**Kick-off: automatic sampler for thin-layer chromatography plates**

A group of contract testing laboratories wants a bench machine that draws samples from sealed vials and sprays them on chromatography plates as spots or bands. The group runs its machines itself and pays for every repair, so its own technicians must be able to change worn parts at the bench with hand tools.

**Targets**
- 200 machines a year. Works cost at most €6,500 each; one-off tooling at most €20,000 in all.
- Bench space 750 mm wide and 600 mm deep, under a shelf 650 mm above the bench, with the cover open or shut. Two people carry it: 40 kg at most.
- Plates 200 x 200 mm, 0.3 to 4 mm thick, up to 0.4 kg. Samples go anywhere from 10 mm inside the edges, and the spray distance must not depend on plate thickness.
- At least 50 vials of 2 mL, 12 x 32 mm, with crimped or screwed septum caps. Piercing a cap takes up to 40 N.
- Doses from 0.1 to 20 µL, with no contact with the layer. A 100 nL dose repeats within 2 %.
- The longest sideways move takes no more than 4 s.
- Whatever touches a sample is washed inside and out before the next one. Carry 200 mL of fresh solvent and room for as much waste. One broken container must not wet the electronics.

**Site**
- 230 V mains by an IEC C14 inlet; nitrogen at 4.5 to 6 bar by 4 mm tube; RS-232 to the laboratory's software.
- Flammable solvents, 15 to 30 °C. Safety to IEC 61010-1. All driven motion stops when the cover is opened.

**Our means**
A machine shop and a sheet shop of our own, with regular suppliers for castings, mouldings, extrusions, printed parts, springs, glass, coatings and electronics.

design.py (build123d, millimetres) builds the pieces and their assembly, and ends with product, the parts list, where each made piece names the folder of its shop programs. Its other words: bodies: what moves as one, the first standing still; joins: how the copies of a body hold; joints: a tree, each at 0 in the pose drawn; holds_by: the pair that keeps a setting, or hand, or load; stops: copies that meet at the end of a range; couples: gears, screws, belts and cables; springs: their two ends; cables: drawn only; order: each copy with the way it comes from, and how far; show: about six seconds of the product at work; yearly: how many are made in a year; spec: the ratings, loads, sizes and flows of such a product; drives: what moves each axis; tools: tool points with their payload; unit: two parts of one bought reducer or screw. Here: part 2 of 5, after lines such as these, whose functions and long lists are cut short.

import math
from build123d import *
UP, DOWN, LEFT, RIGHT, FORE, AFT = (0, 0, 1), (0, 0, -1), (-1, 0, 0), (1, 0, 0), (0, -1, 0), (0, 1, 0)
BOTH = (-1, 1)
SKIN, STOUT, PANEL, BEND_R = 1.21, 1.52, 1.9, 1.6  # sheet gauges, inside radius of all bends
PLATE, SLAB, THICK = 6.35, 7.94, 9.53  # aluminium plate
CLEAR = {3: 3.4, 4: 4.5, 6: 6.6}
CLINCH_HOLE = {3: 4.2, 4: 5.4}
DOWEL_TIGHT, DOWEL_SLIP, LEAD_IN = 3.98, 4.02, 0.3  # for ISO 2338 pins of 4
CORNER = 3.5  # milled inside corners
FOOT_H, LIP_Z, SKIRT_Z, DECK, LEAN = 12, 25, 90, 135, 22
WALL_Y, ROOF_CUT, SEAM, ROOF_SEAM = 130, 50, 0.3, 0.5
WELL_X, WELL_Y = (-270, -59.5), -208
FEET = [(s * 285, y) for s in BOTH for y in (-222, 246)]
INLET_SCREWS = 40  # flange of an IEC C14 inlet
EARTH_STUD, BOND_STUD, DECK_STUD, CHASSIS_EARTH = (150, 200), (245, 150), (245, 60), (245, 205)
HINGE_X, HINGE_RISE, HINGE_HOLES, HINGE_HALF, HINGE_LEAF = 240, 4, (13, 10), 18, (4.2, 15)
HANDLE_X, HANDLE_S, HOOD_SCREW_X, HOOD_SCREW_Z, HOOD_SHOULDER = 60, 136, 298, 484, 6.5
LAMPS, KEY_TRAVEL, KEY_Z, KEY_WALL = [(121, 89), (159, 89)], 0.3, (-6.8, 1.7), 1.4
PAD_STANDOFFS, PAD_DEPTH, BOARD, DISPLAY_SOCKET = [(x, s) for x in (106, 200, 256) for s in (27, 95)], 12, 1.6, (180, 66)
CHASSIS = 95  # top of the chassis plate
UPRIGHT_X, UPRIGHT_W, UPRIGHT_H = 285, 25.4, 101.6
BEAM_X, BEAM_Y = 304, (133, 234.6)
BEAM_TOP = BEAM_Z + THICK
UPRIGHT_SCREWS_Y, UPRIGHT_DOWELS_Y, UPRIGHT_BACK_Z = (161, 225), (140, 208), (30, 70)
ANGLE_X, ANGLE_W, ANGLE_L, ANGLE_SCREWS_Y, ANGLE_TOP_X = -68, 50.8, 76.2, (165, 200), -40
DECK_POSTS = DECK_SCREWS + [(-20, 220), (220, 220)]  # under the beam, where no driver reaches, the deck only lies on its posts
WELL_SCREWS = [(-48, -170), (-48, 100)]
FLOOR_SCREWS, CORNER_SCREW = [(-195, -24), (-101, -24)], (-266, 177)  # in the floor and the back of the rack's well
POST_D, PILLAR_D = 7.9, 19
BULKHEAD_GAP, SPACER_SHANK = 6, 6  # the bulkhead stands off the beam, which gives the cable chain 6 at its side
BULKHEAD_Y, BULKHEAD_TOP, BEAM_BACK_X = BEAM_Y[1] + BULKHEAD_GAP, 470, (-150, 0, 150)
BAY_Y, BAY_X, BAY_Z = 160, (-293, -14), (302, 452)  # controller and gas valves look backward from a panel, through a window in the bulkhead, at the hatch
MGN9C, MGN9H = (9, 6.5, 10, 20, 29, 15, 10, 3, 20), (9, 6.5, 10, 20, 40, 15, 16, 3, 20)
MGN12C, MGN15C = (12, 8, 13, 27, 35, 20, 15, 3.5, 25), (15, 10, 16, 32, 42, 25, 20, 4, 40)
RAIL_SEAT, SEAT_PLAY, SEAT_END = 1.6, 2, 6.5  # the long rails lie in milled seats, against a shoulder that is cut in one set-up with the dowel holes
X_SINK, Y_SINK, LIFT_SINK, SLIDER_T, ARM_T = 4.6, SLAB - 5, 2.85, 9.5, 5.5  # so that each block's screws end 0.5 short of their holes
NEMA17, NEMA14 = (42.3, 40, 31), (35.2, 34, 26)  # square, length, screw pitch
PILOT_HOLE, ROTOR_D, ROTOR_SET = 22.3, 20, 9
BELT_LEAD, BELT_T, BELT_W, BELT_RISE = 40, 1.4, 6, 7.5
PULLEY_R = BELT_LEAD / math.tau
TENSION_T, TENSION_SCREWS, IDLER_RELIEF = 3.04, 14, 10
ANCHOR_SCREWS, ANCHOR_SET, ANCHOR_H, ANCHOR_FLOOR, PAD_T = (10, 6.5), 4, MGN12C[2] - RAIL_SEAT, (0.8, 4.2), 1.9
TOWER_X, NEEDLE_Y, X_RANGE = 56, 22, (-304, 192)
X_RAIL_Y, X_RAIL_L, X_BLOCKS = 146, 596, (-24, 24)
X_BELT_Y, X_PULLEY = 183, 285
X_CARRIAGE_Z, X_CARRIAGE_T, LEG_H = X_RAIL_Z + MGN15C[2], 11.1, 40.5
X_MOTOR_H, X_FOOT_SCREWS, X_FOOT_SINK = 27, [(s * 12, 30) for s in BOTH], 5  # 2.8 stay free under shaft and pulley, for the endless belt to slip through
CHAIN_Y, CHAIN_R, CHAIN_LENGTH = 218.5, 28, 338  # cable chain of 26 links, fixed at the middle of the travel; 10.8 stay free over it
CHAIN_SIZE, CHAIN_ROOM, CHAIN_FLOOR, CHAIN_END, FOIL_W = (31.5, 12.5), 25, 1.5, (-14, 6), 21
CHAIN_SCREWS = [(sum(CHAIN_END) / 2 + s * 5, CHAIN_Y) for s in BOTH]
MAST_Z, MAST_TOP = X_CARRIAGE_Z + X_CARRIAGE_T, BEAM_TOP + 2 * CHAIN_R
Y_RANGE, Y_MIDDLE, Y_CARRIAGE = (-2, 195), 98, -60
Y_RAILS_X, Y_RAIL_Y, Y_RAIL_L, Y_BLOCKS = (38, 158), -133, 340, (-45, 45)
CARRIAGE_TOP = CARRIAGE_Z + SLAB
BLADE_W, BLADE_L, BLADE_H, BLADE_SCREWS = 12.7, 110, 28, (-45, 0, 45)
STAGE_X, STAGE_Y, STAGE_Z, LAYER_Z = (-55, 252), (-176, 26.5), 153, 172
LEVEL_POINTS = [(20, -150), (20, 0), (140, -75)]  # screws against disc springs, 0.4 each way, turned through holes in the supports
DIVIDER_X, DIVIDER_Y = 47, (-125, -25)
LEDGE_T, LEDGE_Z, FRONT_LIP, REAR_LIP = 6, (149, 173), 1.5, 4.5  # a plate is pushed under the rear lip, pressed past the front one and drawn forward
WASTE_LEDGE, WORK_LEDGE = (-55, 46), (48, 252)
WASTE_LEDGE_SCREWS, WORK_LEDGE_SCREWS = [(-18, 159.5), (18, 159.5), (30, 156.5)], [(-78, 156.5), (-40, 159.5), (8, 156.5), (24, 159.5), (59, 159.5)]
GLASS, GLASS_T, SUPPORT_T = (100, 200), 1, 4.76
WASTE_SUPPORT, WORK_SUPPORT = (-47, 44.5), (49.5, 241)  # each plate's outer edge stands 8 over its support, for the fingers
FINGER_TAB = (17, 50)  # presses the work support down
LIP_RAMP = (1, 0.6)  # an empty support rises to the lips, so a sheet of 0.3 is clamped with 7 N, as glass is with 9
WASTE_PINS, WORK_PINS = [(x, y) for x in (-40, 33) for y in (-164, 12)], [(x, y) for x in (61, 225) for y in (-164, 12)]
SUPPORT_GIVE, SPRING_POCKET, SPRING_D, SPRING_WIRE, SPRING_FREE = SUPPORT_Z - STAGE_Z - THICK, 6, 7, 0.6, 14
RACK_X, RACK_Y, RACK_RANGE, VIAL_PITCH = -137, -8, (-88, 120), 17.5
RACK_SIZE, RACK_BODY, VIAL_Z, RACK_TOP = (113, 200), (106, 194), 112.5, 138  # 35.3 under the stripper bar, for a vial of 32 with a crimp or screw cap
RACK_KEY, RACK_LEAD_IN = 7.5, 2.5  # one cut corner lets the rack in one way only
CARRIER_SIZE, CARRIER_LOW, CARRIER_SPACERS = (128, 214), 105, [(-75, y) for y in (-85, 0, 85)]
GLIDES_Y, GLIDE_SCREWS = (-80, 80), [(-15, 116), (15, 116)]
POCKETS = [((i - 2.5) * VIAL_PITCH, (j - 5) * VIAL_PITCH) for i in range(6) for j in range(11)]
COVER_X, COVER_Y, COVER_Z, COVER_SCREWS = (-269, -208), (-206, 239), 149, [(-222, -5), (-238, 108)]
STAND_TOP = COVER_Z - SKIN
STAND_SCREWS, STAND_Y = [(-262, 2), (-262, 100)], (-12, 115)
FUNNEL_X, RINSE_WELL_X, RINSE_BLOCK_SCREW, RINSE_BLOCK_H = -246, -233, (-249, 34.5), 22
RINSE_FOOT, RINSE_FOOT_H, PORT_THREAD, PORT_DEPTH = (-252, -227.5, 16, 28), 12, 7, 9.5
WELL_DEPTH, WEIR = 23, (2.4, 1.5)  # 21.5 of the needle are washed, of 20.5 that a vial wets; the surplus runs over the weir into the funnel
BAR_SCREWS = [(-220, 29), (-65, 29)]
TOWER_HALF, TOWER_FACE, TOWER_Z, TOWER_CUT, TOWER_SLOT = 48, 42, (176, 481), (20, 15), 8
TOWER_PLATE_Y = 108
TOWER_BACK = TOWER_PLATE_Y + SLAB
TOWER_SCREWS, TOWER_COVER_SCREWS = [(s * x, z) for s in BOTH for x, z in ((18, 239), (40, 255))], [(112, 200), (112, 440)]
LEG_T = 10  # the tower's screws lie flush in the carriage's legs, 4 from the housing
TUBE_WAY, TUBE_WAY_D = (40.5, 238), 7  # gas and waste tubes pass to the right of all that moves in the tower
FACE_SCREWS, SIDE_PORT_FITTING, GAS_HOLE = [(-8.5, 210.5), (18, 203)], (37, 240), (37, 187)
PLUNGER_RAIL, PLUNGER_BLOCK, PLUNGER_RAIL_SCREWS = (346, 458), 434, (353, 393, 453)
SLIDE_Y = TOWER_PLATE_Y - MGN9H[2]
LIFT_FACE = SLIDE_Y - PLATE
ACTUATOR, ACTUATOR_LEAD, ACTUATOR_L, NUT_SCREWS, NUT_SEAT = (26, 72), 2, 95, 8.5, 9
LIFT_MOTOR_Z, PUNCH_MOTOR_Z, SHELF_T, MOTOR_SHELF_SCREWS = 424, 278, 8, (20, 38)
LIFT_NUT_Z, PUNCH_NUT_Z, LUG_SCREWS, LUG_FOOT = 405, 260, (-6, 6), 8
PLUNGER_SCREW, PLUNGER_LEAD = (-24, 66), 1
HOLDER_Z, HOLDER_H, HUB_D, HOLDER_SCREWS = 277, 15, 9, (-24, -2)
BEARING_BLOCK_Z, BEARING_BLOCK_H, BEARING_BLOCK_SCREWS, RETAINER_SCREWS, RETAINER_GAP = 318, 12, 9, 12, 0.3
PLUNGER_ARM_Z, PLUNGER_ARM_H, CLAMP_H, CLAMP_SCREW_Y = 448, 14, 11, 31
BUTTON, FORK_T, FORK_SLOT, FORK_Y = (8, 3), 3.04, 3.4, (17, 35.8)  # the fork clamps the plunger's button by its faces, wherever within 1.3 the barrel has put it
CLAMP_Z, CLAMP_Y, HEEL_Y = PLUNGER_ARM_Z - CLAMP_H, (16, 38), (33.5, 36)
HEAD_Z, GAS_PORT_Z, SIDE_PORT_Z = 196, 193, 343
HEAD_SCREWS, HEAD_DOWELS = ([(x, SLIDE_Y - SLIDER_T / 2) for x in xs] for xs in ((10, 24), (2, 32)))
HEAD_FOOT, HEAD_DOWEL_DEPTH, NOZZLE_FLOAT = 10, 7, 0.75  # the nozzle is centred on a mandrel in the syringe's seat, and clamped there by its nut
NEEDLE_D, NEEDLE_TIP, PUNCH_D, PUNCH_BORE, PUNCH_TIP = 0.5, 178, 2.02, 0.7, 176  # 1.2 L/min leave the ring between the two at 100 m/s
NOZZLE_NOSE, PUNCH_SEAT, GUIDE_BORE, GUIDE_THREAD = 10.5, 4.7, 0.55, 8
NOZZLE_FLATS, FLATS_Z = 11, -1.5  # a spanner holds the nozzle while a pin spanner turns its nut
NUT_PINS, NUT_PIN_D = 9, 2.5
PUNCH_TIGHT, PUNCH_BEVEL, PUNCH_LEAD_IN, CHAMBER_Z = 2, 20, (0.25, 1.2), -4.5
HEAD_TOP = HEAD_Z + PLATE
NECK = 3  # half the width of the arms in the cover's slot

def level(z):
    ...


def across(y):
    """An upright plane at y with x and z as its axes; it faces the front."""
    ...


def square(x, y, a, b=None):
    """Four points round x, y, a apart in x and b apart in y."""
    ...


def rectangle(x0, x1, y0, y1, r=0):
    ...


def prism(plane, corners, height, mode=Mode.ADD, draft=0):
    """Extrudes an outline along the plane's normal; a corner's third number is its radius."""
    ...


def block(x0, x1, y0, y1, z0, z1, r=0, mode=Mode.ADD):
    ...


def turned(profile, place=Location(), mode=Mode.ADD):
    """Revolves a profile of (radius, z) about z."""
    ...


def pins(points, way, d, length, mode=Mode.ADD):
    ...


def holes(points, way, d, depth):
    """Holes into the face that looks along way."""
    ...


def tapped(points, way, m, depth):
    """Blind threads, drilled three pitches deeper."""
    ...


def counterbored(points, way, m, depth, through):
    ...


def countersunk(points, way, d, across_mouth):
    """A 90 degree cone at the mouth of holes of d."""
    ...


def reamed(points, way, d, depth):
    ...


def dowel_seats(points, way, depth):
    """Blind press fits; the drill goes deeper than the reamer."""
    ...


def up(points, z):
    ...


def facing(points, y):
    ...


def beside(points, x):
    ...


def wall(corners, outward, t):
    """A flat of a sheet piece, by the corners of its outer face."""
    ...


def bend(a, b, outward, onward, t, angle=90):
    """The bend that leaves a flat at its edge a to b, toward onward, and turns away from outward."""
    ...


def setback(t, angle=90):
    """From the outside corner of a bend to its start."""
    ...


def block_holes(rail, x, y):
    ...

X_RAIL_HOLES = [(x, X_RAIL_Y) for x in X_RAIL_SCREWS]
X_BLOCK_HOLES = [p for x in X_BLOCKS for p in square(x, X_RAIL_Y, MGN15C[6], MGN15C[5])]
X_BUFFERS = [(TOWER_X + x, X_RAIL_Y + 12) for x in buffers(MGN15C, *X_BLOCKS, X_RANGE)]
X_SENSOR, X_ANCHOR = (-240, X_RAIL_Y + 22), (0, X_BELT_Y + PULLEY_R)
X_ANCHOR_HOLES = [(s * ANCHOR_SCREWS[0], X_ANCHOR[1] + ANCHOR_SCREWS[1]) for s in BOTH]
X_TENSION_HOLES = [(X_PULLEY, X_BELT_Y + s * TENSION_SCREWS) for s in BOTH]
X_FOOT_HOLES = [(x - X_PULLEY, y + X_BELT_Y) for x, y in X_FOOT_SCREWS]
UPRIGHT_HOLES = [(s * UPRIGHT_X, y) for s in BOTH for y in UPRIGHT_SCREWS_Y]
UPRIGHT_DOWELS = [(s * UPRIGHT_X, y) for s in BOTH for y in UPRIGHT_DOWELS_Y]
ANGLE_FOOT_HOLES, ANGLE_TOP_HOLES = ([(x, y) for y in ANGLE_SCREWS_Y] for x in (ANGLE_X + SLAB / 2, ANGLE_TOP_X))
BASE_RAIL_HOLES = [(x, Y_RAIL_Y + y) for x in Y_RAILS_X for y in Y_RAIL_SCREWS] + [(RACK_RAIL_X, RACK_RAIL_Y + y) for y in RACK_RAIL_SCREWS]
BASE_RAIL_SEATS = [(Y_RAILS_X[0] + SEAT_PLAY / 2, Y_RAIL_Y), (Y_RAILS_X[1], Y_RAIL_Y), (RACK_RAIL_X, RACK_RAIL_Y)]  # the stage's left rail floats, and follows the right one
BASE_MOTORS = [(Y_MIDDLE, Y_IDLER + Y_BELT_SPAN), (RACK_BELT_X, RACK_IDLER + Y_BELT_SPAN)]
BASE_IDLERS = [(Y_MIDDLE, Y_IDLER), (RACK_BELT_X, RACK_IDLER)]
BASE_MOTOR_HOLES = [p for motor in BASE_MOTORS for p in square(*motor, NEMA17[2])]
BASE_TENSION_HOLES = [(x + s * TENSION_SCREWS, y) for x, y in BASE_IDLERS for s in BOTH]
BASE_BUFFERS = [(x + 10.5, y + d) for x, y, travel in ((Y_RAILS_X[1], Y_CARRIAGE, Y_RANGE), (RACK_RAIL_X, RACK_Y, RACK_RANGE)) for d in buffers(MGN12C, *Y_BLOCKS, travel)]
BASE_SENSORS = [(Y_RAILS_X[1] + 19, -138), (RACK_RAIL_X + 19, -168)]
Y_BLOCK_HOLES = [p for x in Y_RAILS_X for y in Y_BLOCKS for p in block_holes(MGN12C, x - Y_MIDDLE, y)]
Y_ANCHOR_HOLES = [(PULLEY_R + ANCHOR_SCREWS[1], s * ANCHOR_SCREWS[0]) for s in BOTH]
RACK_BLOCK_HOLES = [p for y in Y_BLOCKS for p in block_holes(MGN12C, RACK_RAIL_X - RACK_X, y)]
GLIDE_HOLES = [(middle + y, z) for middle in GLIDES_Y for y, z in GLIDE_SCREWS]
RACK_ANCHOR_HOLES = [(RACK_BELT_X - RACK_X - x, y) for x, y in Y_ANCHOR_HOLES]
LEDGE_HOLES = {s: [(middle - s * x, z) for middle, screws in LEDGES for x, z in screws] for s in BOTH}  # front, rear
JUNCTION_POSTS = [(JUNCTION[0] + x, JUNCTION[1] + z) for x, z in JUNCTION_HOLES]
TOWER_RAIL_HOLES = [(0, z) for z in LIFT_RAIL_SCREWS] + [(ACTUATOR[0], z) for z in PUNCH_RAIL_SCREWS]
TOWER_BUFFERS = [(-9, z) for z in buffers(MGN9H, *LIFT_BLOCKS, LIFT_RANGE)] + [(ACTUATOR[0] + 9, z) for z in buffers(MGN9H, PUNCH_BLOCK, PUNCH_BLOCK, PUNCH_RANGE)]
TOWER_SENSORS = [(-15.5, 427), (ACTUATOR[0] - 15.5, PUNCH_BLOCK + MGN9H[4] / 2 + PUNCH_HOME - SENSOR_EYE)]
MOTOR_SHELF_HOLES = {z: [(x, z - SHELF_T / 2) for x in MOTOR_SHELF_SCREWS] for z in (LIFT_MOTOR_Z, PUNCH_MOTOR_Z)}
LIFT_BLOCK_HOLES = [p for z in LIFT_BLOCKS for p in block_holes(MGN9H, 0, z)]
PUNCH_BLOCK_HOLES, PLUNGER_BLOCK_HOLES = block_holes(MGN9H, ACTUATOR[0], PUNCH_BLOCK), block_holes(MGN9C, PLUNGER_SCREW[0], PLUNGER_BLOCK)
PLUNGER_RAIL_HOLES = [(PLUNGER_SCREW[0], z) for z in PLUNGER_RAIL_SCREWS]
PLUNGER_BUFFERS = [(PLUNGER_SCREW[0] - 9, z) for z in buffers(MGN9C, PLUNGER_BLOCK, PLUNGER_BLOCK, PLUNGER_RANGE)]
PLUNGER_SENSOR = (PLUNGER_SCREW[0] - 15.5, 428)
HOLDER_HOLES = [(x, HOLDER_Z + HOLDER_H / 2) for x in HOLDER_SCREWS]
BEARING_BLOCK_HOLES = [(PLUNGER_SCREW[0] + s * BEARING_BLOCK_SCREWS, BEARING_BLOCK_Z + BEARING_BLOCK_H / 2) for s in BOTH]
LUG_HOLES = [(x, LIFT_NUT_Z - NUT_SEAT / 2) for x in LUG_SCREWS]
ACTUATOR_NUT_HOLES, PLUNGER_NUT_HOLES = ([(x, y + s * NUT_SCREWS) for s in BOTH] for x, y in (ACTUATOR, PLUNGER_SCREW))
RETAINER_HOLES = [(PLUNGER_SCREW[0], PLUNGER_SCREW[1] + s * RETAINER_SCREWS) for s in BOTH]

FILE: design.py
# ================================================================ Frame
def make_chassis_plate():  # its top is z = 0
    with BuildPart() as plate:
        prism(level(-SLAB), [(-305, -232, 4), (-272, -232, 4), (-272, WELL_Y, 4), (272, WELL_Y, 4), (272, -232, 4), (305, -232, 4), (305, 256, 4),
                             (-40, 256, 4), (-40, 238, 4), (-215, 238, 4), (-215, 256, 4), (-305, 256, 4)], SLAB)
        for x0, x1, y0, y1 in ((-30, 20, -150, 190), (195, 262, -150, 190), (56, 80, -110, 180), (116, 140, -110, 180)):  # for lightness and leads
            block(x0, x1, y0, y1, -SLAB, 0, 10, Mode.SUBTRACT)
        for x, y in BASE_RAIL_SEATS:  # the shoulder is on the right
            block(x - MGN12C[0] / 2 - SEAT_PLAY, x + MGN12C[0] / 2, y - SEAT_END, y + Y_RAIL_L + SEAT_END, -RAIL_SEAT, 0, SEAT_END, Mode.SUBTRACT)
        holes(up(BASE_MOTORS, 0), UP, PILOT_HOLE, SLAB)
        holes(up(BASE_IDLERS, 0), UP, IDLER_RELIEF, SLAB)
        holes(up([CHASSIS_EARTH], 0), UP, 4, SLAB)
        holes(up(FEET + UPRIGHT_HOLES, 0), UP, CLEAR[6], SLAB)
        holes(up(DECK_POSTS + STAND_SCREWS + ANGLE_FOOT_HOLES + BAR_SCREWS[1:], 0), UP, CLEAR[4], SLAB)
        holes(up(BASE_MOTOR_HOLES, 0), UP, CLEAR[3], SLAB)
        holes(up(BASE_RAIL_HOLES + BASE_TENSION_HOLES + BASE_BUFFERS + BASE_SENSORS + WELL_SCREWS + FLOOR_SCREWS, 0), UP, 3, SLAB)
        holes(up(UPRIGHT_DOWELS, 0), UP, DOWEL_SLIP, SLAB)
        countersunk(up(UPRIGHT_DOWELS, 0), UP, DOWEL_SLIP, DOWEL_SLIP + 2 * LEAD_IN)
    return plate.part


def post(d, length, m=None, depth=0, bore=0):
    """A round spacer, tapped at both ends or drilled through."""
    with BuildPart() as piece:
        Cylinder(d / 2, length, align=(Align.CENTER, Align.CENTER, Align.MIN))
        chamfer(piece.edges().filter_by(GeomType.CIRCLE), LEAD_IN)
        if m:
            tapped([(0, 0, length)], UP, m, depth)
            tapped([(0, 0, 0)], DOWN, m, depth)
        else:
            holes([(0, 0, length)], UP, bore, length)
    return piece.part


def make_pillar():
    return post(PILLAR_D, CHASSIS - SLAB - FOOT_H - STOUT, 6, 15)


def make_deck_post():
    return post(POST_D, DECK - SKIN - CHASSIS, 4, 10)


def make_bar_post():
    return post(POST_D, STAND_TOP - CHASSIS, 4, 10)


def make_carrier_spacer():
    return post(POST_D, DECK - STOUT - CARRIAGE_TOP, bore=CLEAR[3])


def make_panel_post():
    return post(POST_D, BULKHEAD_Y - BAY_Y, 4, 10)


def make_upright():
    with BuildPart() as upright:
        block(-UPRIGHT_W / 2, UPRIGHT_W / 2, *BEAM_Y, 0, UPRIGHT_H)
        for z, way in ((0, DOWN), (UPRIGHT_H, UP)):
            tapped([(0, y, z) for y in UPRIGHT_SCREWS_Y], way, 6, 15)
            dowel_seats([(0, y, z) for y in UPRIGHT_DOWELS_Y], way, 10)
        tapped([(0, BEAM_Y[1], z) for z in UPRIGHT_BACK_Z], AFT, 4, 10)
    return upright.part


def make_middle_angle():  # upside down: z = 0 bears the beam
    with BuildPart() as angle:
        prism(Plane.XZ, [(0, 0), (ANGLE_W, 0), (ANGLE_W, SLAB), (SLAB, SLAB), (SLAB, UPRIGHT_H), (0, UPRIGHT_H)], ANGLE_L)
        tapped([(x - ANGLE_X, BEAM_Y[0] - y, UPRIGHT_H) for x, y in ANGLE_FOOT_HOLES], UP, 4, 10)
        holes([(x - ANGLE_X, BEAM_Y[0] - y, 0) for x, y in ANGLE_TOP_HOLES], DOWN, 4, SLAB)
    return angle.part


def make_beam():
    with BuildPart() as beam:
        block(-BEAM_X, BEAM_X, *BEAM_Y, 0, THICK)
        block(-BEAM_X, BEAM_X, BEAM_Y[0], X_RAIL_Y + MGN15C[0] / 2, THICK - RAIL_SEAT, THICK, mode=Mode.SUBTRACT)  # the rail's seat; its shoulder is behind
        counterbored(up(UPRIGHT_HOLES, THICK), UP, 6, 6.2, THICK)
        counterbored(up(ANGLE_TOP_HOLES, THICK), UP, 4, 4.2, THICK)
        holes(up(X_RAIL_HOLES + X_BUFFERS + X_TENSION_HOLES + CHAIN_SCREWS + [X_SENSOR], THICK), UP, 3, THICK)
        holes(up(X_FOOT_HOLES, THICK), UP, 4, THICK)
        holes([(X_PULLEY, X_BELT_Y, THICK)], UP, IDLER_RELIEF, THICK)
        for x, y in UPRIGHT_DOWELS:
            reamed([(x, y, THICK - RAIL_SEAT * (y < X_RAIL_Y))], UP, DOWEL_SLIP, THICK)
        tapped([(x, BEAM_Y[1], THICK / 2) for x in BEAM_BACK_X], AFT, 4, 10)
    return beam.part


# ================================================================ Belt drives
def make_motor_bracket():  # the motor's axis is z
    with BuildPart() as bracket:
        block(-18.5, 18.5, 22, 38, 0, X_MOTOR_H - 6)
        prism(level(X_MOTOR_H - 6), [(-20.5, -19, 5), (20.5, -19, 5), (20.5, 38, 2), (-20.5, 38, 2)], 6)  # the front corners leave the carriage room to press its buffer in
        holes([(0, 0, X_MOTOR_H)], UP, PILOT_HOLE, 6)
        holes(up(square(0, 0, NEMA17[2]), X_MOTOR_H), UP, CLEAR[3], 6)
        counterbored(up(X_FOOT_SCREWS, X_MOTOR_H), UP, 4, X_FOOT_SINK, X_MOTOR_H)
    return bracket.part


def make_tension_slide():  # the belt pulls along x
    with BuildPart() as slide:
        block(-10, 10, -TENSION_SCREWS - 5, TENSION_SCREWS + 5, 0, TENSION_T, 3)
        with BuildSketch():
            with Locations(*[(0, s * TENSION_SCREWS) for s in BOTH]):
                SlotCenterToCenter(6, CLEAR[3])
        extrude(amount=TENSION_T, mode=Mode.SUBTRACT)
        holes([(0, 0, TENSION_T)], UP, 3, TENSION_T)
    return slide.part


def make_belt_anchor():  # the belt runs along x
    face, outer = BELT_T / 2, 10.3
    with BuildPart() as anchor:
        block(-14, 14, -face - 3, outer, ANCHOR_FLOOR[0], ANCHOR_H)
        block(-14, 14, -face, face + PAD_T, ANCHOR_FLOOR[1], ANCHOR_H, mode=Mode.SUBTRACT)
        holes([(s * ANCHOR_SCREWS[0], ANCHOR_SCREWS[1], ANCHOR_H) for s in BOTH], UP, 3, ANCHOR_H)
        holes([(s * ANCHOR_SET, outer, BELT_RISE) for s in BOTH], AFT, 3, outer - face - PAD_T)
    return anchor.part


def make_belt_pad():  # two set screws press it on the belt's back
    with BuildPart() as pad:
        prism(across(BELT_T / 2), rectangle(-12, 12, ANCHOR_FLOOR[1], 11, 1), -PAD_T)
    return pad.part


def make_x_carriage():  # its seat on the blocks is z = 0
    t, leg, tongue, drop = X_CARRIAGE_T, TOWER_BACK + LEG_T, X_ANCHOR[1] + 10.3, X_CARRIAGE_Z - BEAM_TOP - ANCHOR_H
    with BuildPart() as carriage:
        prism(Plane.XY, [(-45.5, TOWER_BACK), (45.5, TOWER_BACK), (45.5, 163, 2), (14, 163, 7), (14, tongue), (-14, tongue), (-14, 163, 7), (-45.5, 163, 2)], t)
        for x in ((-45.5, -12), (12, 45.5)):  # the flat cable passes between the two legs
            block(*x, TOWER_BACK, leg, t, LEG_H)
        block(-14, 14, tongue - 15, tongue, -drop, 0)
        counterbored(up(X_BLOCK_HOLES, t), UP, 3, X_SINK, t)
        holes(up(X_ANCHOR_HOLES, t), UP, CLEAR[3], t + drop)
        points = [(x, leg, z - X_CARRIAGE_Z) for x, z in TOWER_SCREWS]
        holes(points, AFT, CLEAR[4], LEG_T)
        countersunk(points, AFT, CLEAR[4], 8.96)  # ISO 10642
        holes([(TUBE_WAY[0], leg, TUBE_WAY[1] - X_CARRIAGE_Z)], AFT, TUBE_WAY_D, LEG_T)
    return carriage.part


def make_cable_mast():  # carries the moving end of the cable chain; the leads turn back under it
    t, r, (x0, x1), h = STOUT, setback(STOUT), CHAIN_END, MAST_TOP - MAST_Z
    front, near, y = X_ANCHOR_HOLES[0][1] - 6, CHAIN_Y - CHAIN_SIZE[0] / 2, CHAIN_Y + 13
    with BuildPart() as mast:
        wall(up([(x0, front), (-x0, front), (-x0, near - 1), (x1, near - 1), (x1, y - r), (x0, y - r)], 0), DOWN, t)
        bend((x0, y - r, 0), (x1, y - r, 0), DOWN, AFT, t)
        wall(facing([c[:2] for c in rectangle(x0, x1, r, h - r)], y), AFT, t)
        bend((x0, y, h - r), (x1, y, h - r), AFT, UP, t)
        wall(up([c[:2] for c in rectangle(x0, x1, near + 7, y - r)], h), UP, t)
        holes(up(X_ANCHOR_HOLES, 0), DOWN, CLEAR[3], t)
        holes(up(CHAIN_SCREWS, h), UP, CLINCH_HOLE[3], t)
    return mast.part


# ================================================================ Stage
def make_y_carriage():
    rail = Y_RAILS_X[0] - Y_MIDDLE
    with BuildPart() as carriage:
        block(-76, 76, -60, 60, 0, SLAB, 4)
        for x in ((-44, -20), (20, 44)):
            block(*x, -40, 40, 0, SLAB, 8, Mode.SUBTRACT)
        block(rail - 4.5, rail + 4.5, -24, 24, 0, SLAB, 4, Mode.SUBTRACT)  # for the key that tightens the floating rail
        counterbored(up(Y_BLOCK_HOLES, SLAB), UP, 3, Y_SINK, SLAB)
        holes(up(Y_ANCHOR_HOLES, SLAB), UP, CLEAR[3], SLAB)
        holes([(0, y, SLAB) for y in BLADE_SCREWS], UP, 4, SLAB)
    return carriage.part


def make_stage_blade():
    with BuildPart() as blade:
        block(-BLADE_W / 2, BLADE_W / 2, -BLADE_L / 2, BLADE_L / 2, 0, BLADE_H)
        holes([(0, y, BLADE_H) for y in BLADE_SCREWS], UP, CLEAR[4], BLADE_H)
    return blade.part


def make_stage_carrier():
    (x0, y0), (_, y1), (x1, y2) = LEVEL_POINTS
    with BuildPart() as carrier:
        prism(Plane.XY, [(x0 - 10, y0 - 10, 6), (x0 + 15, y0 - 10, 6), (Y_MIDDLE + 20, Y_CARRIAGE - 60, 6), (x1 + 10, y2 - 12, 6), (x1 + 10, y2 + 12, 6),
                         (Y_MIDDLE + 20, Y_CARRIAGE + 58, 6), (x0 - 10, y1 + 10, 6)], PLATE)
        holes([(Y_MIDDLE, Y_CARRIAGE + y, PLATE) for y in BLADE_SCREWS], UP, CLEAR[4], PLATE)
        holes(up(LEVEL_POINTS, PLATE), UP, 4, PLATE)
    return carrier.part


def make_stage_plate():
    with BuildPart() as plate:
        block(*STAGE_X, *STAGE_Y, 0, THICK)
        for x in ((-32, 8), (72, 128), (152, 208)):
            block(*x, -145, -5, 0, THICK, 10, Mode.SUBTRACT)
        counterbored(up(LEVEL_POINTS, THICK), UP, 4, 4.2, THICK)
        holes(up(WASTE_PINS + WORK_PINS, THICK), UP, 4.2, THICK)
        holes(up(WASTE_PINS + WORK_PINS, THICK), UP, SPRING_D + 0.8, SPRING_POCKET)
        reamed([(DIVIDER_X, y, THICK) for y in DIVIDER_Y], UP, DOWEL_TIGHT, THICK)
        for s, y in zip(BOTH, STAGE_Y):
            tapped([(x, y, z - STAGE_Z) for x, z in LEDGE_HOLES[s]], (0, s, 0), 3, 7)
    return plate.part


def ledge(span, screws, lip, ramp=None):
    """The springs lift the plate's layer against the lip; the inner face is y = 0 and the layer z = 0."""
    low, top, half = LEDGE_Z[0] - LAYER_Z, LEDGE_Z[1] - LAYER_Z, (span[1] - span[0]) / 2
    tip = [(lip - ramp[0], 0), (lip, ramp[1])] if ramp else [(lip, 0)]
    with BuildPart() as bar:
        prism(Plane.YZ.offset(-half), [(-LEDGE_T, low), (0, low), (0, 0), *tip, (lip, top), (-LEDGE_T, top)], 2 * half)
        points = [(x, -LEDGE_T, z - LAYER_Z) for x, z in screws]
        holes(points, FORE, CLEAR[3], LEDGE_T)
        countersunk(points, FORE, CLEAR[3], 6.72)  # ISO 10642
    return bar.part


def make_waste_ledge():
    return ledge(WASTE_LEDGE, WASTE_LEDGE_SCREWS, FRONT_LIP)


def make_work_ledge():
    return ledge(WORK_LEDGE, WORK_LEDGE_SCREWS, FRONT_LIP)


def make_rear_waste_ledge(ramp=LIP_RAMP):
    return ledge(WASTE_LEDGE, WASTE_LEDGE_SCREWS, REAR_LIP, ramp)


def make_rear_work_ledge(ramp=LIP_RAMP):
    return ledge(WORK_LEDGE, WORK_LEDGE_SCREWS, REAR_LIP, ramp)


def support(span, guides, tab=None):
    with BuildPart() as plate:
        block(*span, STAGE_Y[0] + 0.5, STAGE_Y[1] - 0.5, 0, SUPPORT_T, 2)
        if tab:
            block(span[1] - tab[0], span[1] + tab[0], *((sum(STAGE_Y) + s * tab[1]) / 2 for s in BOTH), 0, SUPPORT_T, 6)
        dowel_seats(up(guides, 0), DOWN, 3.5)
        holes([(x, y, 0) for x, y in LEVEL_POINTS if span[0] < x < span[1]], DOWN, 5.5, SUPPORT_T)  # for the key that levels the stage
    return plate.part


def make_waste_support():
    return support(WASTE_SUPPORT, WASTE_PINS)


def make_work_support():
    return support(WORK_SUPPORT, WORK_PINS, FINGER_TAB)


def make_support_spring():
    with BuildPart() as spring:
        turned([c[:2] for c in rectangle(SPRING_D / 2 - SPRING_WIRE, SPRING_D / 2, 0, SPRING_POCKET + SUPPORT_GIVE)])
    return spring.part


# ================================================================ Rack and rinse station
def make_rack_carriage():  # x and y from the rack's middle
    with BuildPart() as carriage:
        prism(Plane.XY, [(-65, -93, 3), (-65, 93, 3), (-84, 93, 3), (-84, 60, 4), (-95, 60, 3), (-95, 16, 4), (-120, 16, 3), (-120, -16, 3), (-95, -16, 4), (-95, -60, 3), (-84, -60, 4), (-84, -93, 3)], SLAB)
        counterbored(up(RACK_BLOCK_HOLES, SLAB), UP, 3, Y_SINK, SLAB)
        holes(up(RACK_ANCHOR_HOLES, SLAB), UP, CLEAR[3], SLAB)
        holes(up(CARRIER_SPACERS, SLAB), UP, 3, SLAB)
    return carriage.part


def rack_outline(play=0):
    x, y = (v / 2 + play for v in RACK_BODY)
    return [(-x, -y, 4), (x, -y, 4), (x, y - RACK_KEY, 4), (x - RACK_KEY, y, 4), (-x, y, 4)]


def make_rack_carrier():
    t, r = STOUT, setback(STOUT)
    x, y = (v / 2 for v in CARRIER_SIZE)
    with BuildPart() as carrier:
        wall(up([c[:2] for c in rectangle(-84, x - r, r - y, y - r)], DECK), UP, t)
        bend((x - r, r - y + 1, DECK), (x - r, y - r - 1, DECK), UP, RIGHT, t)
        wall(beside([c[:2] for c in rectangle(t + SEAM - y, y - t - SEAM, CARRIER_LOW, DECK - r)], x), RIGHT, t)
        for s in BOTH:
            bend((-x, s * (y - r), DECK), (x - r - 1, s * (y - r), DECK), UP, (0, s, 0), t)
            wall(facing([c[:2] for c in rectangle(-x, x - t, CARRIER_LOW, DECK - r)], s * y), (0, s, 0), t)
        for notch in ((-44, -27), (30, 47)):
            prism(across(-y), rectangle(*notch, CARRIER_LOW, 127), -t, Mode.SUBTRACT)
        prism(level(DECK - t), rack_outline(0.5), t, Mode.SUBTRACT)
        holes(up(CARRIER_SPACERS, DECK), UP, CLEAR[3], t)
        holes(beside(GLIDE_HOLES, x), RIGHT, CLEAR[3], t)
    return carrier.part


def make_glide():  # takes the punch's thrust at the carrier's free corners
    x = CARRIER_SIZE[0] / 2 - STOUT
    with BuildPart() as glide:
        prism(Plane.YZ.offset(x), [(-22, CHASSIS + 0.05, 4), (22, CHASSIS + 0.05, 4), (22, 122), (-22, 122)], -8)
        holes(beside(GLIDE_SCREWS, x), RIGHT, 3, 8)
    return glide.part


def make_rack(lead_in=RACK_LEAD_IN):  # z = 0 lies on the carrier
    (x, y), top = (v / 2 for v in RACK_SIZE), RACK_TOP - DECK
    with BuildPart() as rack:
        prism(Plane.XY, rack_outline(), VIAL_Z - 2.5 - DECK)
        if lead_in:
            chamfer(rack.edges().group_by(Axis.Z)[0], lead_in)
        block(-x, x, -y, y, 0, top)
        for s in BOTH:
            block(*sorted((s * x, s * (x - 3))), -y, y, top, top + 8)
            block(s * 35 - 6, s * 35 + 6, -y - 5, -y + 5, 0, top, 1)
        fillet([e for e in rack.edges().filter_by(Axis.Z) if abs(e.center().Y + y) < 0.01 and abs(e.center().X) < x - 5], CORNER)
        holes(up(POCKETS, top), UP, 12.3, RACK_TOP - VIAL_Z)  # for vials of 12 x 32
    return rack.part


def make_rinse_stand():  # bridges the rack's belt and rail
    leg, top = STAND_SCREWS[0][0], STAND_TOP - CHASSIS
    with BuildPart() as stand:
        prism(across(STAND_Y[0]), [(leg - 4, 0), (leg + 4, 0), (leg + 4, top - 8), (-211, top - 8), (-211, top), (leg - 4, top)], STAND_Y[0] - STAND_Y[1])
        tapped(up(STAND_SCREWS, 0), DOWN, 4, 10)
        holes(up([*COVER_SCREWS, RINSE_BLOCK_SCREW, BAR_SCREWS[0]], top), UP, 4, 8)
        block(*(v + 0.2 * s for v, s in zip(RINSE_FOOT, 2 * BOTH)), top - 8, top, 4, Mode.SUBTRACT)
    return stand.part


def make_rinse_block(weir=WEIR):
    h, funnel, well = RINSE_BLOCK_H, (FUNNEL_X, NEEDLE_Y), (RINSE_WELL_X, NEEDLE_Y)
    with BuildPart() as piece:
        block(-257, -227, 3, 41, 0, h, 1)
        block(*RINSE_FOOT, -RINSE_FOOT_H, 0, 4)  # through the stand, so that fingers reach the fittings
        holes(up([funnel, well], h), UP, 2.5, h + RINSE_FOOT_H)
        holes(up([funnel, well], h), UP, 3.2, WELL_DEPTH)
        countersunk(up([funnel], h), UP, 3.2, 12.5)
        holes(up([well], h), UP, 5.2, 4)
        countersunk(up([well], h), UP, 5.2, 6.8)
        if weir:
            block(FUNNEL_X, RINSE_WELL_X, NEEDLE_Y - weir[0] / 2, NEEDLE_Y + weir[0] / 2, h - weir[1], h, mode=Mode.SUBTRACT)
        holes(up([funnel, well], -RINSE_FOOT_H), DOWN, 6, PORT_THREAD)  # M6 flat-bottom ports
        holes(up([funnel, well], -RINSE_FOOT_H), DOWN, 5, PORT_DEPTH)
        counterbored(up([RINSE_BLOCK_SCREW], h), UP, 4, 8, h)
    return piece.part


def make_stripper_bar():  # holds the vial down as the punch leaves its septum
    with BuildPart() as bar:
        block(-226, -58.5, 12, 41, 0, PANEL, 1)
        with Locations((RACK_X, NEEDLE_Y, PANEL)), GridLocations(VIAL_PITCH / 2, 0, 11, 1):
            Hole(2)
        holes(up(BAR_SCREWS, PANEL), UP, CLEAR[4], PANEL)
        holes([(BAR_SCREWS[1][0], 17, PANEL)], UP, 3, PANEL)
    return bar.part


# ================================================================ Tower
def make_tower_cover():
    t, r, x = SKIN, setback(SKIN), TOWER_HALF
    (low, top), (cut, drop), y = TOWER_Z, TOWER_CUT, TOWER_FACE
    outer = [Vector(a, y, z) for a, z in ((-x, low), (-x, top - drop), (cut - x, top), (x - cut, top), (x, top - drop), (x, low))]
    ways = [(b - a).normalized() for a, b in zip(outer, outer[1:])]
    outs = [Vector(-w.Z, 0, w.X) for w in ways]
    halves = [0, *(math.tan(math.radians(a.get_angle(b) / 2)) for a, b in zip(ways, ways[1:])), 0]
    inner = [outer[0] - outs[0] * r, *(outer[k + 1] - outs[k] * r - ways[k] * r * halves[k + 1] for k in range(5))]
    with BuildPart() as cover:
        wall(inner, FORE, t)
        for k in range(5):  # sides, shoulders and top fold back from the face
            trim = [0.5 * bool(halves[k + i]) for i in (0, 1)]
            bend(inner[k] + ways[k] * trim[0], inner[k + 1] - ways[k] * trim[1], FORE, outs[k], t)
            a, b = (outer[k + i] - ways[k] * s * (t * halves[k + i] + 0.4 * trim[i]) for i, s in enumerate(BOTH))
            wall([p + Vector(0, d, 0) for p, d in ((a, r), (b, r), (b, 85), (a, 85))], outs[k], t)
        prism(across(y), [(-TOWER_SLOT / 2, low), (TOWER_SLOT / 2, low), (TOWER_SLOT / 2, top - 10), (-TOWER_SLOT / 2, top - 10)], -t, Mode.SUBTRACT)
        holes(facing(FACE_SCREWS, y), FORE, CLINCH_HOLE[3], t)
        holes(facing([SIDE_PORT_FITTING], y), FORE, 6, t)
        holes(facing([GAS_HOLE], y), FORE, 6.4, t)
        for s in BOTH:
            holes(beside(TOWER_COVER_SCREWS, s * x), (s, 0, 0), CLEAR[3], t)
    return cover.part

def make_tower_plate():  # its front is y = 0
    x, top = TOWER_HALF - SKIN - 0.05, TOWER_Z[1] - 4
    with BuildPart() as plate:
        prism(Plane.XZ, [(-x, TOWER_Z[0] + 1), (x, TOWER_Z[0] + 1), (x, top - 15), (x - 20, top), (20 - x, top), (-x, top - 15)], -SLAB)
        for window in ((-40, -22, 378, 402), (16, 34, 446, 461), (16, 38, 282, 296), (-40, -22, 190, 228), (-30, -16, 310, 360), (16, 30, 310, 360)):  # leads, lightness
            prism(Plane.XZ, rectangle(*window, 5), -SLAB, Mode.SUBTRACT)
        holes(facing(TOWER_RAIL_HOLES + TOWER_BUFFERS + TOWER_SENSORS + JUNCTION_POSTS, 0), FORE, 3, SLAB)
        holes(facing(TOWER_SCREWS, 0), FORE, 4, SLAB)
        holes(facing([TUBE_WAY], 0), FORE, TUBE_WAY_D, SLAB)
        holes(facing(sum(MOTOR_SHELF_HOLES.values(), []), 0), FORE, CLEAR[3], SLAB)
        for s in BOTH:
            tapped([(s * x, y - TOWER_PLATE_Y, z) for y, z in TOWER_COVER_SCREWS], (s, 0, 0), 3, 6)
    return plate.part


def make_motor_shelf():  # the motor's face is z = 0
    x, y = ACTUATOR
    with BuildPart() as shelf:
        prism(level(-SHELF_T), [(x - 17.5, y - 17.5, 2), (x + 17.5, y - 17.5, 2), (x + 17.5, TOWER_PLATE_Y), (15, TOWER_PLATE_Y), (15, y + 17.5, CORNER), (x - 17.5, y + 17.5, 2)], SHELF_T)
        holes([(x, y, 0)], UP, PILOT_HOLE, SHELF_T)
        holes(up(square(x, y, NEMA14[2]), 0), UP, CLEAR[3], SHELF_T)
        tapped([(u, TOWER_PLATE_Y, -SHELF_T / 2) for u in MOTOR_SHELF_SCREWS], AFT, 3, 9)
    return shelf.part


def make_lift_plate():  # its front is y = 0
    with BuildPart() as plate:
        prism(Plane.XZ, rectangle(-44, 12.5, HOLDER_Z, 462, 2), -PLATE)
        counterbored(facing(LIFT_BLOCK_HOLES, 0), FORE, 3, LIFT_SINK, PLATE)
        holes(facing(PLUNGER_RAIL_HOLES + PLUNGER_BUFFERS + LUG_HOLES + [PLUNGER_SENSOR], 0), FORE, 3, PLATE)
        holes(facing(HOLDER_HOLES, 0), FORE, CLEAR[4], PLATE)
        holes(facing(BEARING_BLOCK_HOLES, 0), FORE, CLEAR[3], PLATE)
    return plate.part


def nut_seat(z):
    """For the flanged nut of a 35 mm actuator."""
    holes([(*ACTUATOR, z)], UP, 9.2, NUT_SEAT)
    holes(up(ACTUATOR_NUT_HOLES, z), UP, CLEAR[3], NUT_SEAT)


def make_lift_lug():  # the nut's flange lies on z = 0
    (x, y), foot = ACTUATOR, LIFT_FACE - LUG_FOOT
    with BuildPart() as lug:
        prism(level(-NUT_SEAT), [(-11, LIFT_FACE), (-11, foot), (x - 11, foot, CORNER), (x - 11, y - 13, 4), (x + 11, y - 13, 4), (x + 11, LIFT_FACE, 10)], NUT_SEAT)
        nut_seat(0)
        holes([(u, foot, -NUT_SEAT / 2) for u in LUG_SCREWS], FORE, CLEAR[3], LUG_FOOT)
    return lug.part


def make_punch_slider():  # the nut's flange lies on z = 0
    (x, y), low, face = ACTUATOR, HEAD_TOP - PUNCH_NUT_Z, SLIDE_Y - SLIDER_T
    with BuildPart() as slider:
        prism(across(SLIDE_Y), [(-NECK, low), (x + 10.5, low), (x + 10.5, 0), (x - 10.5, 0), (x - 10.5, low + HEAD_FOOT, CORNER), (-NECK, low + HEAD_FOOT)], SLIDER_T)
        block(x - 10.5, x + 10.5, y - 13, face, -NUT_SEAT, 0)
        nut_seat(0)
        holes([(u, face, z - PUNCH_NUT_Z) for u, z in PUNCH_BLOCK_HOLES], FORE, CLEAR[3], SLIDER_T)
        tapped(up(HEAD_SCREWS, low), DOWN, 3, 7)
        dowel_seats(up(HEAD_DOWELS, low), DOWN, HEAD_DOWEL_DEPTH)
    return slider.part


def make_head_arm():  # its underside is z = 0
    with BuildPart() as arm:
        prism(Plane.XY, [(-13.5, NEEDLE_Y), (NECK, NEEDLE_Y), (NECK, 50, CORNER), (12, 50, 2), (12, 84, CORNER), (36.5, 84, 2), (36.5, SLIDE_Y), (-NECK, SLIDE_Y, 4),
                         (-NECK, 40, CORNER), (-13.5, 40)], PLATE)
        pins([(0, NEEDLE_Y, 0)], UP, 27, PLATE)
        fillet(arm.edges().filter_by(Axis.Z).sort_by_distance((NECK, NEEDLE_Y + 13, 3))[0], CORNER)
        block(-13.5, -7, 34, 40, -8, 0)
        holes([(0, NEEDLE_Y, PLATE)], UP, 8 + 2 * NOZZLE_FLOAT, PLATE)
        reamed(up(HEAD_DOWELS, PLATE), UP, DOWEL_SLIP, PLATE)
        holes(up(HEAD_SCREWS, PLATE), UP, CLEAR[3], PLATE)
    return arm.part


def fork(width, height):
    """The slot, open to the front, that takes a round part of the syringe."""
    block(-width / 2, width / 2, 0, NEEDLE_Y, 0, height, mode=Mode.SUBTRACT)
    holes([(0, NEEDLE_Y, height)], UP, width, height)


def make_syringe_arm():  # holds the barrel in front and the plunger's motor behind
    h = HOLDER_H
    with BuildPart() as arm:
        prism(Plane.XY, [(-9.5, 15, 3), (9.5, 15, 3), (9.5, 33, 2), (NECK, 33, CORNER), (NECK, LIFT_FACE), (-43, LIFT_FACE), (-43, 47, 3), (-NECK, 47, CORNER), (-NECK, 33, CORNER), (-9.5, 33, 2)], h)
        fork(HUB_D + 0.1, h)
        for s in BOTH:
            holes([(s * 9.5, NEEDLE_Y, h / 2)], (s, 0, 0), 3, 6)
        holes([(*PLUNGER_SCREW, h)], UP, PILOT_HOLE, h)
        counterbored(up(square(*PLUNGER_SCREW, NEMA14[2]), h), UP, 3, 9, h)
        tapped([(x, LIFT_FACE, h / 2) for x in HOLDER_SCREWS], AFT, 4, 7.5)
    return arm.part


def make_bearing_block():
    (x, y), h = PLUNGER_SCREW, BEARING_BLOCK_H
    with BuildPart() as piece:
        prism(Plane.XY, [(x - 13, y - 17, 5), (x + 13, y - 17, 5), (x + 13, LIFT_FACE), (x - 13, LIFT_FACE)], h)
        holes([(x, y, h)], UP, 13, h)
        reamed([(x, y, h)], UP, 16, 10 - RETAINER_GAP)  # H7, for two 625 bearings, which stand proud for the retainer
        holes(up(RETAINER_HOLES, h), UP, 3, h)
        tapped([(u, LIFT_FACE, h / 2) for u, _ in BEARING_BLOCK_HOLES], AFT, 3, 7)
    return piece.part


def make_retainer():  # clamps the outer rings
    with BuildPart() as plate:
        block(-11, 11, -17, 17, 0, PANEL, 5)
        holes([(0, 0, PANEL)], UP, 13, PANEL)
        holes([(0, s * RETAINER_SCREWS, PANEL) for s in BOTH], UP, CLEAR[3], PANEL)
    return plate.part


def make_plunger_arm():  # its underside is z = 0
    (x, y), h, seat = PLUNGER_SCREW, PLUNGER_ARM_H, LIFT_FACE - MGN9C[2]
    with BuildPart() as arm:
        prism(Plane.XY, [(-6.5, 16, 1), (6.5, 16, 1), (6.5, 36), (NECK, 39.5, CORNER), (NECK, 64, 3), (x + 11, 64, 7), (x + 11, seat), (x - 11, seat), (x - 11, 52, 4), (-NECK, 52, CORNER),
                         (-NECK, 39.5, CORNER), (-6.5, 36)], h)
        block(x - 11, x + 11, seat - ARM_T, seat, PLUNGER_BLOCK - 10 - PLUNGER_ARM_Z, 0)
        holes([(x, y, h)], UP, 9.2, h)
        tapped(up(PLUNGER_NUT_HOLES, h), UP, 3, 6)
        counterbored([(0, CLAMP_SCREW_Y, h)], UP, 3, 3.2, h)
        holes([(u, seat, z - PLUNGER_ARM_Z) for u, z in PLUNGER_BLOCK_HOLES], AFT, CLEAR[3], ARM_T)
    return arm.part


def make_plunger_clamp():  # the button lies against z = 0; the fork bears on the heel, and the lip behind that keeps it straight
    heel = -BUTTON[1]
    with BuildPart() as clamp:
        block(-6.5, 6.5, *CLAMP_Y, heel - 2, CLAMP_H, 1)
        for y, z in zip(HEEL_Y, (0, heel)):
            block(-6.5, 6.5, CLAMP_Y[0], y, heel - 2, z, mode=Mode.SUBTRACT)
        holes([(0, CLAMP_SCREW_Y, CLAMP_H)], UP, 3, CLAMP_H)
    return clamp.part


def make_plunger_fork():
    with BuildPart() as piece:
        block(-6.5, 6.5, *FORK_Y, 0, FORK_T, 1)
        fork(FORK_SLOT, FORK_T)
        holes([(0, CLAMP_SCREW_Y, FORK_T)], UP, CLEAR[3], FORK_T)
    return piece.part


def make_nozzle_body():  # its shoulder is z = 0; gas enters the chamber and leaves between punch and needle
    with BuildPart() as body:
        turned([(0, -NOZZLE_NOSE), (3, -NOZZLE_NOSE), (6.25, -8.5), (6.25, 0), (4, 0), (4, 4), (3.3, 4), (3.3, 6), (4, 6), (4, 9.5), (3.5, 10), (0, 10)])  # M8 x 1 above the relief
        holes([(0, 0, 10)], UP, 4, GUIDE_THREAD + 1)
        turned([(0, 10), (1.65, 10), (1.65, CHAMBER_Z), (0, CHAMBER_Z - 1)], mode=Mode.SUBTRACT)  # the drill's point leads the needle into the punch
        holes([(0, 0, -NOZZLE_NOSE)], DOWN, PUNCH_BORE, PUNCH_SEAT + 1)
        holes([(0, 0, -NOZZLE_NOSE)], DOWN, 1.8, PUNCH_SEAT)  # its floor takes the punch's thrust
        holes([(0, 0, -NOZZLE_NOSE)], DOWN, PUNCH_TIGHT, PUNCH_SEAT - 0.55)  # reamed
        holes([(6.25, 0, GAS_PORT_Z - HEAD_Z)], RIGHT, 3, 5.5)
        for s in BOTH:
            block(-7, 7, *sorted((s * NOZZLE_FLATS / 2, s * 7)), -NOZZLE_NOSE, FLATS_Z, mode=Mode.SUBTRACT)
    return body.part


def make_nozzle_nut():
    with BuildPart() as nut:
        turned([(4, 0), (12, 0), (12.5, 0.5), (12.5, 3), (12, 3.5), (4, 3.5)])
        with Locations((0, 0, 3.5)), PolarLocations(NUT_PINS, 4, 45):
            Hole(NUT_PIN_D / 2)
    return nut.part


def make_needle_guide():  # screws into the nozzle and shuts the gas chamber but for a narrow gap round the needle; its cone leads the needle in
    r = GUIDE_BORE / 2
    with BuildPart() as guide:
        turned([(r, 0.9), (r + 1.1, 2), (4, 2), (4.5, 1.5), (4.5, 0), (1.55, 0), (1.55, -1.3), (2, -1.3), (2, 0.4 - GUIDE_THREAD), (1.6, -GUIDE_THREAD), (0.6, -GUIDE_THREAD), (0.6, -1.5), (r, -1.5)])
    return guide.part


def make_punch():  # hardened and ground, and pressed into the nozzle, with which it is changed; its chisel point slits the septum and cuts no core
    bore, r, length = PUNCH_BORE / 2, PUNCH_D / 2, HEAD_Z - NOZZLE_NOSE + PUNCH_SEAT - PUNCH_TIP
    flank = length * math.tan(math.radians(PUNCH_BEVEL))
    with BuildPart() as tube:
        turned([(bore, -1), (r, -1), (r, length - PUNCH_LEAD_IN[1]), (r - PUNCH_LEAD_IN[0], length), (bore, length)])
        prism(across(PUNCH_D), [(0, 0), (flank, length), (-flank, length)], 2 * PUNCH_D, Mode.INTERSECT)
    return tube.part


# ================================================================ Bought parts, to their catalogue sizes
def make_screw(standard):
    kind, size = standard.split()
    m, length = (int(v) for v in size[1:].split("x"))
    r = m / 2
    with BuildPart() as screw:
        if kind == "ISO4762":
            head, top = {3: 2.75, 4: 3.5, 6: 5}[m], m
            turned([(0, -length), (r, -length), (r, 0), (head, 0), (head, 0.9 * m), (0.9 * head, m), (0, m)])
        elif kind == "ISO7380":
            head, top = 0.95 * m, 0.55 * m
            turned([(0, -length), (r, -length), (r, 0), (head, 0), (head, 0.08 * m), (0.85 * head, 0.42 * top), (0.42 * head, top), (0, top)])
        elif kind == "ISO10642":
            top = 0
            turned([(0, -length), (r, -length), (r, -0.62 * m), (1.12 * m, 0), (0, 0)])
        else:
            top = 0
            pins([(0, 0, 0)], DOWN, m, length)
        with BuildSketch(level(top)):
            RegularPolygon({"ISO4762": 0.4, "ISO4026": 0.25}.get(kind, 0.32) * m, 6, major_radius=False)
        extrude(amount=-0.35 * m, mode=Mode.SUBTRACT)
    return screw.part


def make_nut(m, flats, height):
    with BuildPart() as nut:
        with BuildSketch():
            RegularPolygon(flats / 2, 6, major_radius=False)
            Circle(m / 2, mode=Mode.SUBTRACT)
        extrude(amount=height)
        turned([(0, 0), (flats / 2, 0), (0.6 * flats, 0.06 * flats), (0.6 * flats, height - 0.06 * flats), (flats / 2, height), (0, height)], mode=Mode.INTERSECT)
    return nut.part


def make_lock_nut(m, flats, height, overall):
    with BuildPart() as nut:
        add(make_nut(m, flats, height))
        turned([(m / 2, height), (0.47 * flats, height), (0.4 * flats, overall), (m / 2, overall)])
    return nut.part


def make_jack_post():
    with BuildPart() as piece:
        add(make_nut(3, 5, 4.8))
        pins([(0, 0, 1)], DOWN, 3, 6)
    return piece.part


def make_round(*profile):
    """Any bought part that is round, by its profile of (radius, z)."""
    with BuildPart() as piece:
        turned(profile)
    return piece.part


def make_ring(bore, d, z0, z1):
    return make_round((bore / 2, z0), (d / 2, z0), (d / 2, z1), (bore / 2, z1))


def make_dowel(length):
    return make_round((0, 0), (1.6, 0), (2, 0.4), (2, length - 0.4), (1.6, length), (0, length))


def make_clinch_nut(m):
    body, height = {3: (3.15, 1.5), 4: (3.95, 2)}[m]
    return make_round((m / 2, -0.9), (CLINCH_HOLE[m] / 2, -0.9), (CLINCH_HOLE[m] / 2, 0), (body, 0), (body, height), (m / 2, height))


def make_press_in_spacer():  # its shank is drawn over the knurl
    r = SPACER_SHANK / 2 + 0.02
    return make_round((2.2, -1.5), (r, -1.5), (r, 0), (4.5, 0), (4.5, BULKHEAD_GAP), (2.2, BULKHEAD_GAP))


def make_knurled_screw(m, length, d, height):
    return make_round((0, -length), (m / 2, -length), (m / 2, 0), (d / 2 - 0.4, 0), (d / 2, 0.4), (d / 2, height - 0.4), (d / 2 - 0.4, height), (0, height))


def make_rail(size, length, screws):
    """Along y from 0; the screws stand in some of its evenly spaced holes."""
    width, height = size[:2]
    with BuildPart() as rail:
        block(-width / 2, width / 2, 0, length, 0, height)
        for s in BOTH:
            pins([(s * (width / 2 + 0.3), 0, height - 2)], AFT, 1.8, length, Mode.SUBTRACT)
        counterbored([(0, y, height) for y in range(int(screws[0]) % size[8], length - 4, size[8])], UP, 3, 3.5 if width == 9 else 4.5, height)
    return rail.part


def make_rail_block(size):
    rail_w, rail_h, height, width, length = size[:5]
    with BuildPart() as piece:
        block(-width / 2, width / 2, -length / 2, length / 2, height - rail_h - 1.5 - (rail_w > 9) / 2, height)
        block(-rail_w / 2 - 0.03, rail_w / 2 + 0.03, -length, length, 0, rail_h + 0.03, mode=Mode.SUBTRACT)
        for s in BOTH:  # the rows of balls in the rail's grooves
            pins([(s * (rail_w / 2 + 0.3), -length / 2, rail_h - 2)], AFT, 1.74, length)
        holes(up(block_holes(size, 0, 0), height), UP, 3, size[7])
    return piece.part


def make_stator(size):
    """The face is z = 0; the leads leave toward +y."""
    side, length, screws = size
    a, b = side / 2, side / 2 - 3.5
    with BuildPart() as stator:
        prism(level(-length), [(b, -a), (a, -b), (a, b), (b, a), (-b, a), (-a, b), (-a, -b), (-b, -a)], length)
        pins([(0, 0, 0)], UP, 22, 2)
        block(-7, 7, a, a + 3, 1 - length, 8 - length)
        holes([(0, 0, 2)], UP, 6.06, length - 2)
        holes([(0, 0, -ROTOR_SET)], UP, ROTOR_D + 0.3, length - 2 * ROTOR_SET)
        holes(up(square(0, 0, screws), 0), UP, 3, 5)
    return stator.part


def make_rotor(size, d, length, flat=True):
    with BuildPart() as rotor:
        turned([(0, 4.1 - size[1]), (3, 4.1 - size[1]), (3, 2), (d / 2, 2), (d / 2, length - 0.4), (d / 2 - 0.4, length), (0, length)] if d < 6 else
               [(0, 4.1 - size[1]), (3, 4.1 - size[1]), (3, length - 0.4), (2.6, length), (0, length)])
        pins([(0, 0, -ROTOR_SET - 0.03)], DOWN, ROTOR_D, size[1] - 2 * ROTOR_SET - 0.06)
        if flat:
            block(2, 3, -3, 3, 5, length, mode=Mode.SUBTRACT)
    return rotor.part


def make_pulley():  # z = 0 is the belt's middle; its teeth are drawn at their root
    r = PULLEY_R - BELT_T / 2
    with BuildPart() as pulley:
        turned([(2.5, -4.7), (8, -4.7), (8, -3.7), (r, -3.7), (r, 3.7), (8, 3.7), (8, 11.3), (2.5, 11.3)])
        holes([(8, 0, 7)], RIGHT, 3, 8)
    return pulley.part


def make_idler():
    r = PULLEY_R - BELT_T / 2
    return make_round((2.53, -4.2), (9, -4.2), (9, -3.4), (r, -3.4), (r, 3.4), (9, 3.4), (9, 4.2), (2.53, 4.2))


def make_idler_sleeve():
    return make_round((1.6, TENSION_T - BELT_RISE), (3.5, TENSION_T - BELT_RISE), (3.5, -4.4), (2.5, -4.4), (2.5, 4.4), (3.5, 4.4), (3.5, 4.9), (1.6, 4.9))


def make_belt(span):
    with BuildPart() as belt:
        with BuildSketch():
            SlotCenterToCenter(span, 2 * PULLEY_R + BELT_T)
            SlotCenterToCenter(span, 2 * PULLEY_R - BELT_T, mode=Mode.SUBTRACT)
        extrude(amount=BELT_W / 2, both=True)
    return belt.part


def make_lead_nut(hole):
    with BuildPart() as nut:
        turned([(3.02, -12), (4.5, -12), (4.5, 0), (11, 0), (11, 3), (3.02, 3)])
        holes([(0, s * NUT_SCREWS, 3) for s in BOTH], UP, hole, 3)
    return nut.part


def make_coupling():
    with BuildPart() as coupling:
        turned([(2.5, 0), (8, 0), (8, 20), (2, 20), (2, 10), (2.5, 10)])
        holes([(8, 0, z) for z in (4.5, 15.5)], RIGHT, 3, 8)
    return coupling.part


def make_home_sensor():  # z = 0 is its seat; its eye, SENSOR_EYE from the screw, looks sideways at the ball block
    with BuildPart() as sensor:
        block(-4, 4, -4, 18, 0, 7.4, 1)
        holes([(0, 0, 7.4)], UP, 3.2, 7.4)
    return sensor.part


def make_hinge_leaf(side):
    """The pin is the x axis; side 1 lies on the pane, side -1 on the flap."""
    with BuildPart() as leaf:
        block(-HINGE_HALF, HINGE_HALF, *sorted(side * y for y in HINGE_LEAF), -HINGE_RISE, -1.5, 1)
        for x in ([(-7, 7)] if side > 0 else [(-18, -7.05), (7.05, 18)]):
            pins([(x[0], 0, 0)], RIGHT, 7.6, x[1] - x[0])
            block(*x, *sorted((side * 1, side * 6)), -HINGE_RISE, -1.5)
        if side > 0:
            pins([(-18, 0, 0)], RIGHT, 3, 36)
        else:
            holes([(18, 0, 0)], RIGHT, 3, 36)
        points = [(s * HINGE_HOLES[0], side * HINGE_HOLES[1], -1.5) for s in BOTH]
        holes(points, UP, CLEAR[3], 2.5)
        countersunk(points, UP, CLEAR[3], 6.72)  # ISO 10642
    return leaf.part


def make_handle():
    with BuildPart() as handle:
        pins([(-HANDLE_X - 11, 0, 20)], RIGHT, 10, 2 * HANDLE_X + 22)
        chamfer(handle.edges().filter_by(GeomType.CIRCLE), 1)
        pins([(s * HANDLE_X, 0, 0) for s in BOTH], UP, 9, 20)
        holes([(s * HANDLE_X, 0, 0) for s in BOTH], DOWN, 4, 10)
    return handle.part


def make_lcd():  # 2 x 24 characters; z = 0 lies on the board
    with BuildPart() as lcd:
        block(-59, 59, -18, 18, 2.5, 4.1)
        block(-51, 51, -13.5, 13.5, 4.1, PAD_DEPTH - SKIN - 0.3)
        block(-48.5, 48.5, -9.5, 9.5, 4.1, PAD_DEPTH, 1)
        block(-58, -53, -10.2, 10.2, 0, 2.5)
        pins([(56.5, s * 15.5, 0) for s in BOTH], UP, 4, 2.5)
    return lcd.part


def make_key_switch():
    with BuildPart() as switch:
        block(-3, 3, -3, 3, 0, 3.6)
        block(-2.05, 2.05, -2.05, 2.05, 2 - KEY_TRAVEL, 3, mode=Mode.SUBTRACT)
        block(-1.25, 1.25, -1.25, 1.25, 3, 3.6, mode=Mode.SUBTRACT)
    return switch.part


def make_key_stem():
    with BuildPart() as stem:
        block(-2, 2, -2, 2, 2, 3)
        block(-1.2, 1.2, -1.2, 1.2, 3, 7.3)
    return stem.part


def make_unit(width, length, height, screws, *, nozzles=(), knob=None, stem=0):
    """A boxed unit on z = 0 with tapped holes in its back, and its push-in ports at x, y."""
    with BuildPart() as unit:
        block(-width / 2, width / 2, -length / 2, length / 2, 0, height, 1.5)
        holes(up(screws, 0), DOWN, 3, 6)
        if nozzles:
            pins(up(nozzles, height), UP, 7, 8)
        if knob:
            pins([(0, -length / 2 - knob[1], height / 2)], AFT, knob[0], length + 2 * knob[1])
            holes(up(screws, 0), DOWN, 3, 6)
        if stem:
            pins([(0, 0, height)], UP, 6, stem)
            block(-0.5, 0.5, -3, 3, height + stem - 1.5, height + stem, mode=Mode.SUBTRACT)
    return unit.part


def make_inlet():  # z = 0 is the panel's outer face
    with BuildPart() as inlet:
        block(-14, 14, -16, 16, -45, 0, 2)
        block(-24, 24, -17.5, 17.5, 0, 3.5, 5)
        block(-12, 12, -4, 13, -15, 3.5, 2, Mode.SUBTRACT)
        holes([(s * INLET_SCREWS / 2, 0, 3.5) for s in BOTH], UP, CLEAR[3], 3.5)
    return inlet.part


def make_data_socket():  # z = 0 is the panel's inner face
    with BuildPart() as socket:
        block(-15.4, 15.4, -6.3, 6.3, -3.5, 0, 1)
        block(-8.5, 8.5, -4.2, 4.2, -10, 6, 2.5)
        holes([(s * 12.5, 0, 0) for s in BOTH], UP, 3, 3.5)
    return socket.part
